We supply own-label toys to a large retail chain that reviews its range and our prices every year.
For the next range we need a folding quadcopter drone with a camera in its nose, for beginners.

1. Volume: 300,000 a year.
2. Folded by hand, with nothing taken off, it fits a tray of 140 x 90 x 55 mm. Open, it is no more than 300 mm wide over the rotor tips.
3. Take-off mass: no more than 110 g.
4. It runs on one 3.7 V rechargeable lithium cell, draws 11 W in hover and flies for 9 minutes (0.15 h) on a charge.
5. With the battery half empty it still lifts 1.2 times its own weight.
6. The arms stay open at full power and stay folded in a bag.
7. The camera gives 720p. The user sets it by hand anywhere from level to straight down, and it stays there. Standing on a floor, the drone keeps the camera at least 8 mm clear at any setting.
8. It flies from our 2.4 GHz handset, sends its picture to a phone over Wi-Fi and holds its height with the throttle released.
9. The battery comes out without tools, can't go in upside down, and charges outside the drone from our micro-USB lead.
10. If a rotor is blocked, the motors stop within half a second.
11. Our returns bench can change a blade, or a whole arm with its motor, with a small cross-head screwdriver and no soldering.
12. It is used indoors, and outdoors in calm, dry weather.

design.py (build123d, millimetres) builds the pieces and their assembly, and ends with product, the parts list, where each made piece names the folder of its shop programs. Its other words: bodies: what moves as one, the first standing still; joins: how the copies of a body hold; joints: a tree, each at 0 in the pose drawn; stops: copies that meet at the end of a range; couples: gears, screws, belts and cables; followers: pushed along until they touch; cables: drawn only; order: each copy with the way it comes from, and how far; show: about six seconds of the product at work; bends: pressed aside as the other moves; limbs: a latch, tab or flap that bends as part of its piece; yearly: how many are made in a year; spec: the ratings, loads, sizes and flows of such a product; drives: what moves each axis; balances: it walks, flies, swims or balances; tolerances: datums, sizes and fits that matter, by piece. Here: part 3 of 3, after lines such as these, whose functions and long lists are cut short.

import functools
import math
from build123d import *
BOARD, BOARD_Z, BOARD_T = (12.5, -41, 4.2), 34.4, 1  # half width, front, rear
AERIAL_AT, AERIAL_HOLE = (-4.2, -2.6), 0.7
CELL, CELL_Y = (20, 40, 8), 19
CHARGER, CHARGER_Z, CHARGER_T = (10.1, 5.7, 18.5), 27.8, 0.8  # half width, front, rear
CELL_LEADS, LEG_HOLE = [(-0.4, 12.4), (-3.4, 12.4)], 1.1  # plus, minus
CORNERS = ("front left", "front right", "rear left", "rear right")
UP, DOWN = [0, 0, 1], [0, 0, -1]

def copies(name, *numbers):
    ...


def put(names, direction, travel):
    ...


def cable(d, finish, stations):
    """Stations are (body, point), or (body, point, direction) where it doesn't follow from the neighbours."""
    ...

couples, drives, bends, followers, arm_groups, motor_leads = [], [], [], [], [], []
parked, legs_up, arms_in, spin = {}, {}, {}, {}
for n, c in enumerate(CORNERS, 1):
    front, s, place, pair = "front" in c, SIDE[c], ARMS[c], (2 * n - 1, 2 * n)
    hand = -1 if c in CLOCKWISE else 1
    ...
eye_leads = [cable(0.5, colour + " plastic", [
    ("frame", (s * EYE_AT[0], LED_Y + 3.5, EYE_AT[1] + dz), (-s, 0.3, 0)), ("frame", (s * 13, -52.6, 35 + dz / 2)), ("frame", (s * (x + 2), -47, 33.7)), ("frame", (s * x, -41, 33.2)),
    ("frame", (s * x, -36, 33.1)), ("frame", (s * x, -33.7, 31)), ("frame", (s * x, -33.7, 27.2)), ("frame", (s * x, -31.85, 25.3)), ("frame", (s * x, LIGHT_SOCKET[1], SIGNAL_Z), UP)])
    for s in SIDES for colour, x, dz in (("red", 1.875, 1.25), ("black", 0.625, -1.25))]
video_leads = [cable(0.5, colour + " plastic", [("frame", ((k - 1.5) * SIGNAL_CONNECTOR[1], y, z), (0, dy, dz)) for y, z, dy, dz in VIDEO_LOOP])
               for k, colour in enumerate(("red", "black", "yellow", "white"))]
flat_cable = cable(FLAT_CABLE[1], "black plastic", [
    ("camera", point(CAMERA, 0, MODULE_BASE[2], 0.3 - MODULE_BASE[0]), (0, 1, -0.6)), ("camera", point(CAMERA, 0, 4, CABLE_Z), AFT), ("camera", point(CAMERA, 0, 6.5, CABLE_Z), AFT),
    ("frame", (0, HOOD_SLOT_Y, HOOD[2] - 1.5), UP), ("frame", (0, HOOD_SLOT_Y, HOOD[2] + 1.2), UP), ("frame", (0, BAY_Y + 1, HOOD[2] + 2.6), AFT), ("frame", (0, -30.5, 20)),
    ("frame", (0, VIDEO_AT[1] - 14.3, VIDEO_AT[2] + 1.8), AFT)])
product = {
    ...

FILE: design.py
    # Rails. VBAT: the cell, 3.7 V, 2.9 A in hover and 8.3 A peak, through its protection board, the charge board and the blade connector.
    # +3V3: regulator on the flight board, 600 mA, for controller, radio, inertial sensor and barometer. VBUS: 5 V 0.5 A from micro-USB to the charger.
    # Each motor: a low-side MOSFET of 8 A with a freewheel diode and a 20 milliohm shunt, a 3 A plug and two leads through its arm.
    # A blocked motor would draw 5.2 A: the controller reads each shunt in every pulse, cuts the duty to hold 2 A, and stops all four if one stays there for 0.3 s.
    # Eyes: VBAT through 68 ohms each and a MOSFET, on the light plug. Video board: VBAT, 0.25 A, switched by the controller through a MOSFET, with the serial link (4k7 in each line) on the video plug; it feeds the camera by the flat cable.
    # The power button carries no load: it wakes the regulator and the controller holds it on; pressed again it lets go, and the gate pull-downs stop all four motors.
    "cables": [
        *motor_leads,
        *eye_leads,
        *video_leads,
        flat_cable,
        *[cable(1.2, colour + " plastic", [("battery", (x, CELL_Y, 25.3), (0, -1, 0)), ("battery", (x, y + 3.8, 25), (0, -1, 0)), ("battery", (x, y, CHARGER_Z), (0, -0.3, 1))])
          for colour, (x, y) in zip(("red", "black"), CELL_LEADS)],
        cable(0.6, "white plastic", [("frame", (*AERIAL_AT, BOARD_Z + BOARD_T), UP), ("frame", (AERIAL_AT[0], 1.5, 39), (0, 1, 0)), ("frame", (AERIAL_AT[0], 26, 38), (0, 1, 0))]),  # aerial, a quarter wave long; its free end is taped under the roof
    ],
    "order": [
        *arm_groups,
        {"group": "nose", "steps": [{"put": ["Nose insert-1"]}, put(copies("Eye LED", 1, 2), [0, 1, 0], 10)]},
        {"group": "flight board", "steps": [
            {"put": ["Flight board-1"]}, put(["Power plug-1", *copies("Motor socket", 1, 2, 3, 4), *copies("Signal socket", 1, 2)], DOWN, 8),
            put(["Switch body-1", "Switch plunger-1"], UP, 8), put("Barometer-1", UP, 4), put("Barometer frame-1", UP, 4), put("Barometer pad-1", UP, 8), put("Power button-1", UP, 8)]},
        {"group": "camera front", "steps": [{"put": ["Camera front-1"]}, put(["Camera module-1", "Camera lens-1"], [0, 1, 0], 12)]},
        {"group": "camera", "steps": [
            {"put": ["Camera yoke-1"]}, put("Camera friction ring-1", [-1, 0, 0], 5), put("Camera friction ring-2", [1, 0, 0], 5),
            put("@camera front", [0, -1, 0], 12), put("Camera back-1", [0, 1, 0], 12)]},
        {"group": "lower shell", "steps": [
            {"put": ["Lower shell-1"]}, put("@camera", DOWN, 25), put(copies("Yoke screw", 1, 2), UP, 8), put("Video board-1", UP, 22), put(copies("Board screw", 5, 6), UP, 25), put("Signal plug-3", UP, 20),
            put("Rear detent spring-1", UP, 10), put(copies("Spring screw", 3, 4), UP, 12)]},
        {"group": "charge board", "steps": [{"put": ["Charge board-1"]}, put("Power socket-1", UP, 6)]},
        {"group": "battery", "steps": [
            {"put": ["Battery case-1"]}, put("Cell-1", UP, 12), put("@charge board", UP, 10), put("Board screw-7", UP, 10), put("Battery lid-1", UP, 5)]},
        {"put": ["Upper shell-1"]},
        put("@nose", DOWN, 12),
        put("Front detent spring-1", DOWN, 12),
        put(copies("Spring screw", 1, 2), DOWN, 14),
        put("@flight board", DOWN, 18),
        put(copies("Board screw", 1, 2, 3, 4), DOWN, 14),
        put(copies("Hinge ring", 1, 2, 3, 4), DOWN, 14),
        *[put(f"@{c} arm", DOWN, 14) for c in CORNERS],
        put([*copies("Motor plug", 1, 2, 3, 4), *copies("Signal plug", 1, 2)], DOWN, 10),  # they come crimped on their leads
        put("@lower shell", DOWN, 25),
        put([*copies("Head screw", 1, 2), *copies("Pivot screw", 1, 2), *copies("Hip screw", 1, 2)], DOWN, 22),
        put("@battery", [0, 1, 0], 60),
    ],
    "show": [
        {"move": {**spin, "camera tilt": 60}, "seconds": 2, "steady": True},
        {"move": {**{name: turn + spin.get(name, 0) for name, turn in parked.items()}, **legs_up, "camera tilt": 0}, "seconds": 1},
        {"move": arms_in, "seconds": 1.2},
        {"move": {name: 0 for name in arms_in}, "seconds": 1},
        {"move": {name: spin.get(name, 0) for name in (*parked, *legs_up)}, "seconds": 0.7},
        {"light": True, "move": {name: 2 * turn for name, turn in spin.items()}, "seconds": 1.5, "steady": True},
    ],
    "spec": {"size": [None, None, 50], "grams": 96, "volts": 3.7, "watts": 11, "run_hours": 0.15},
}
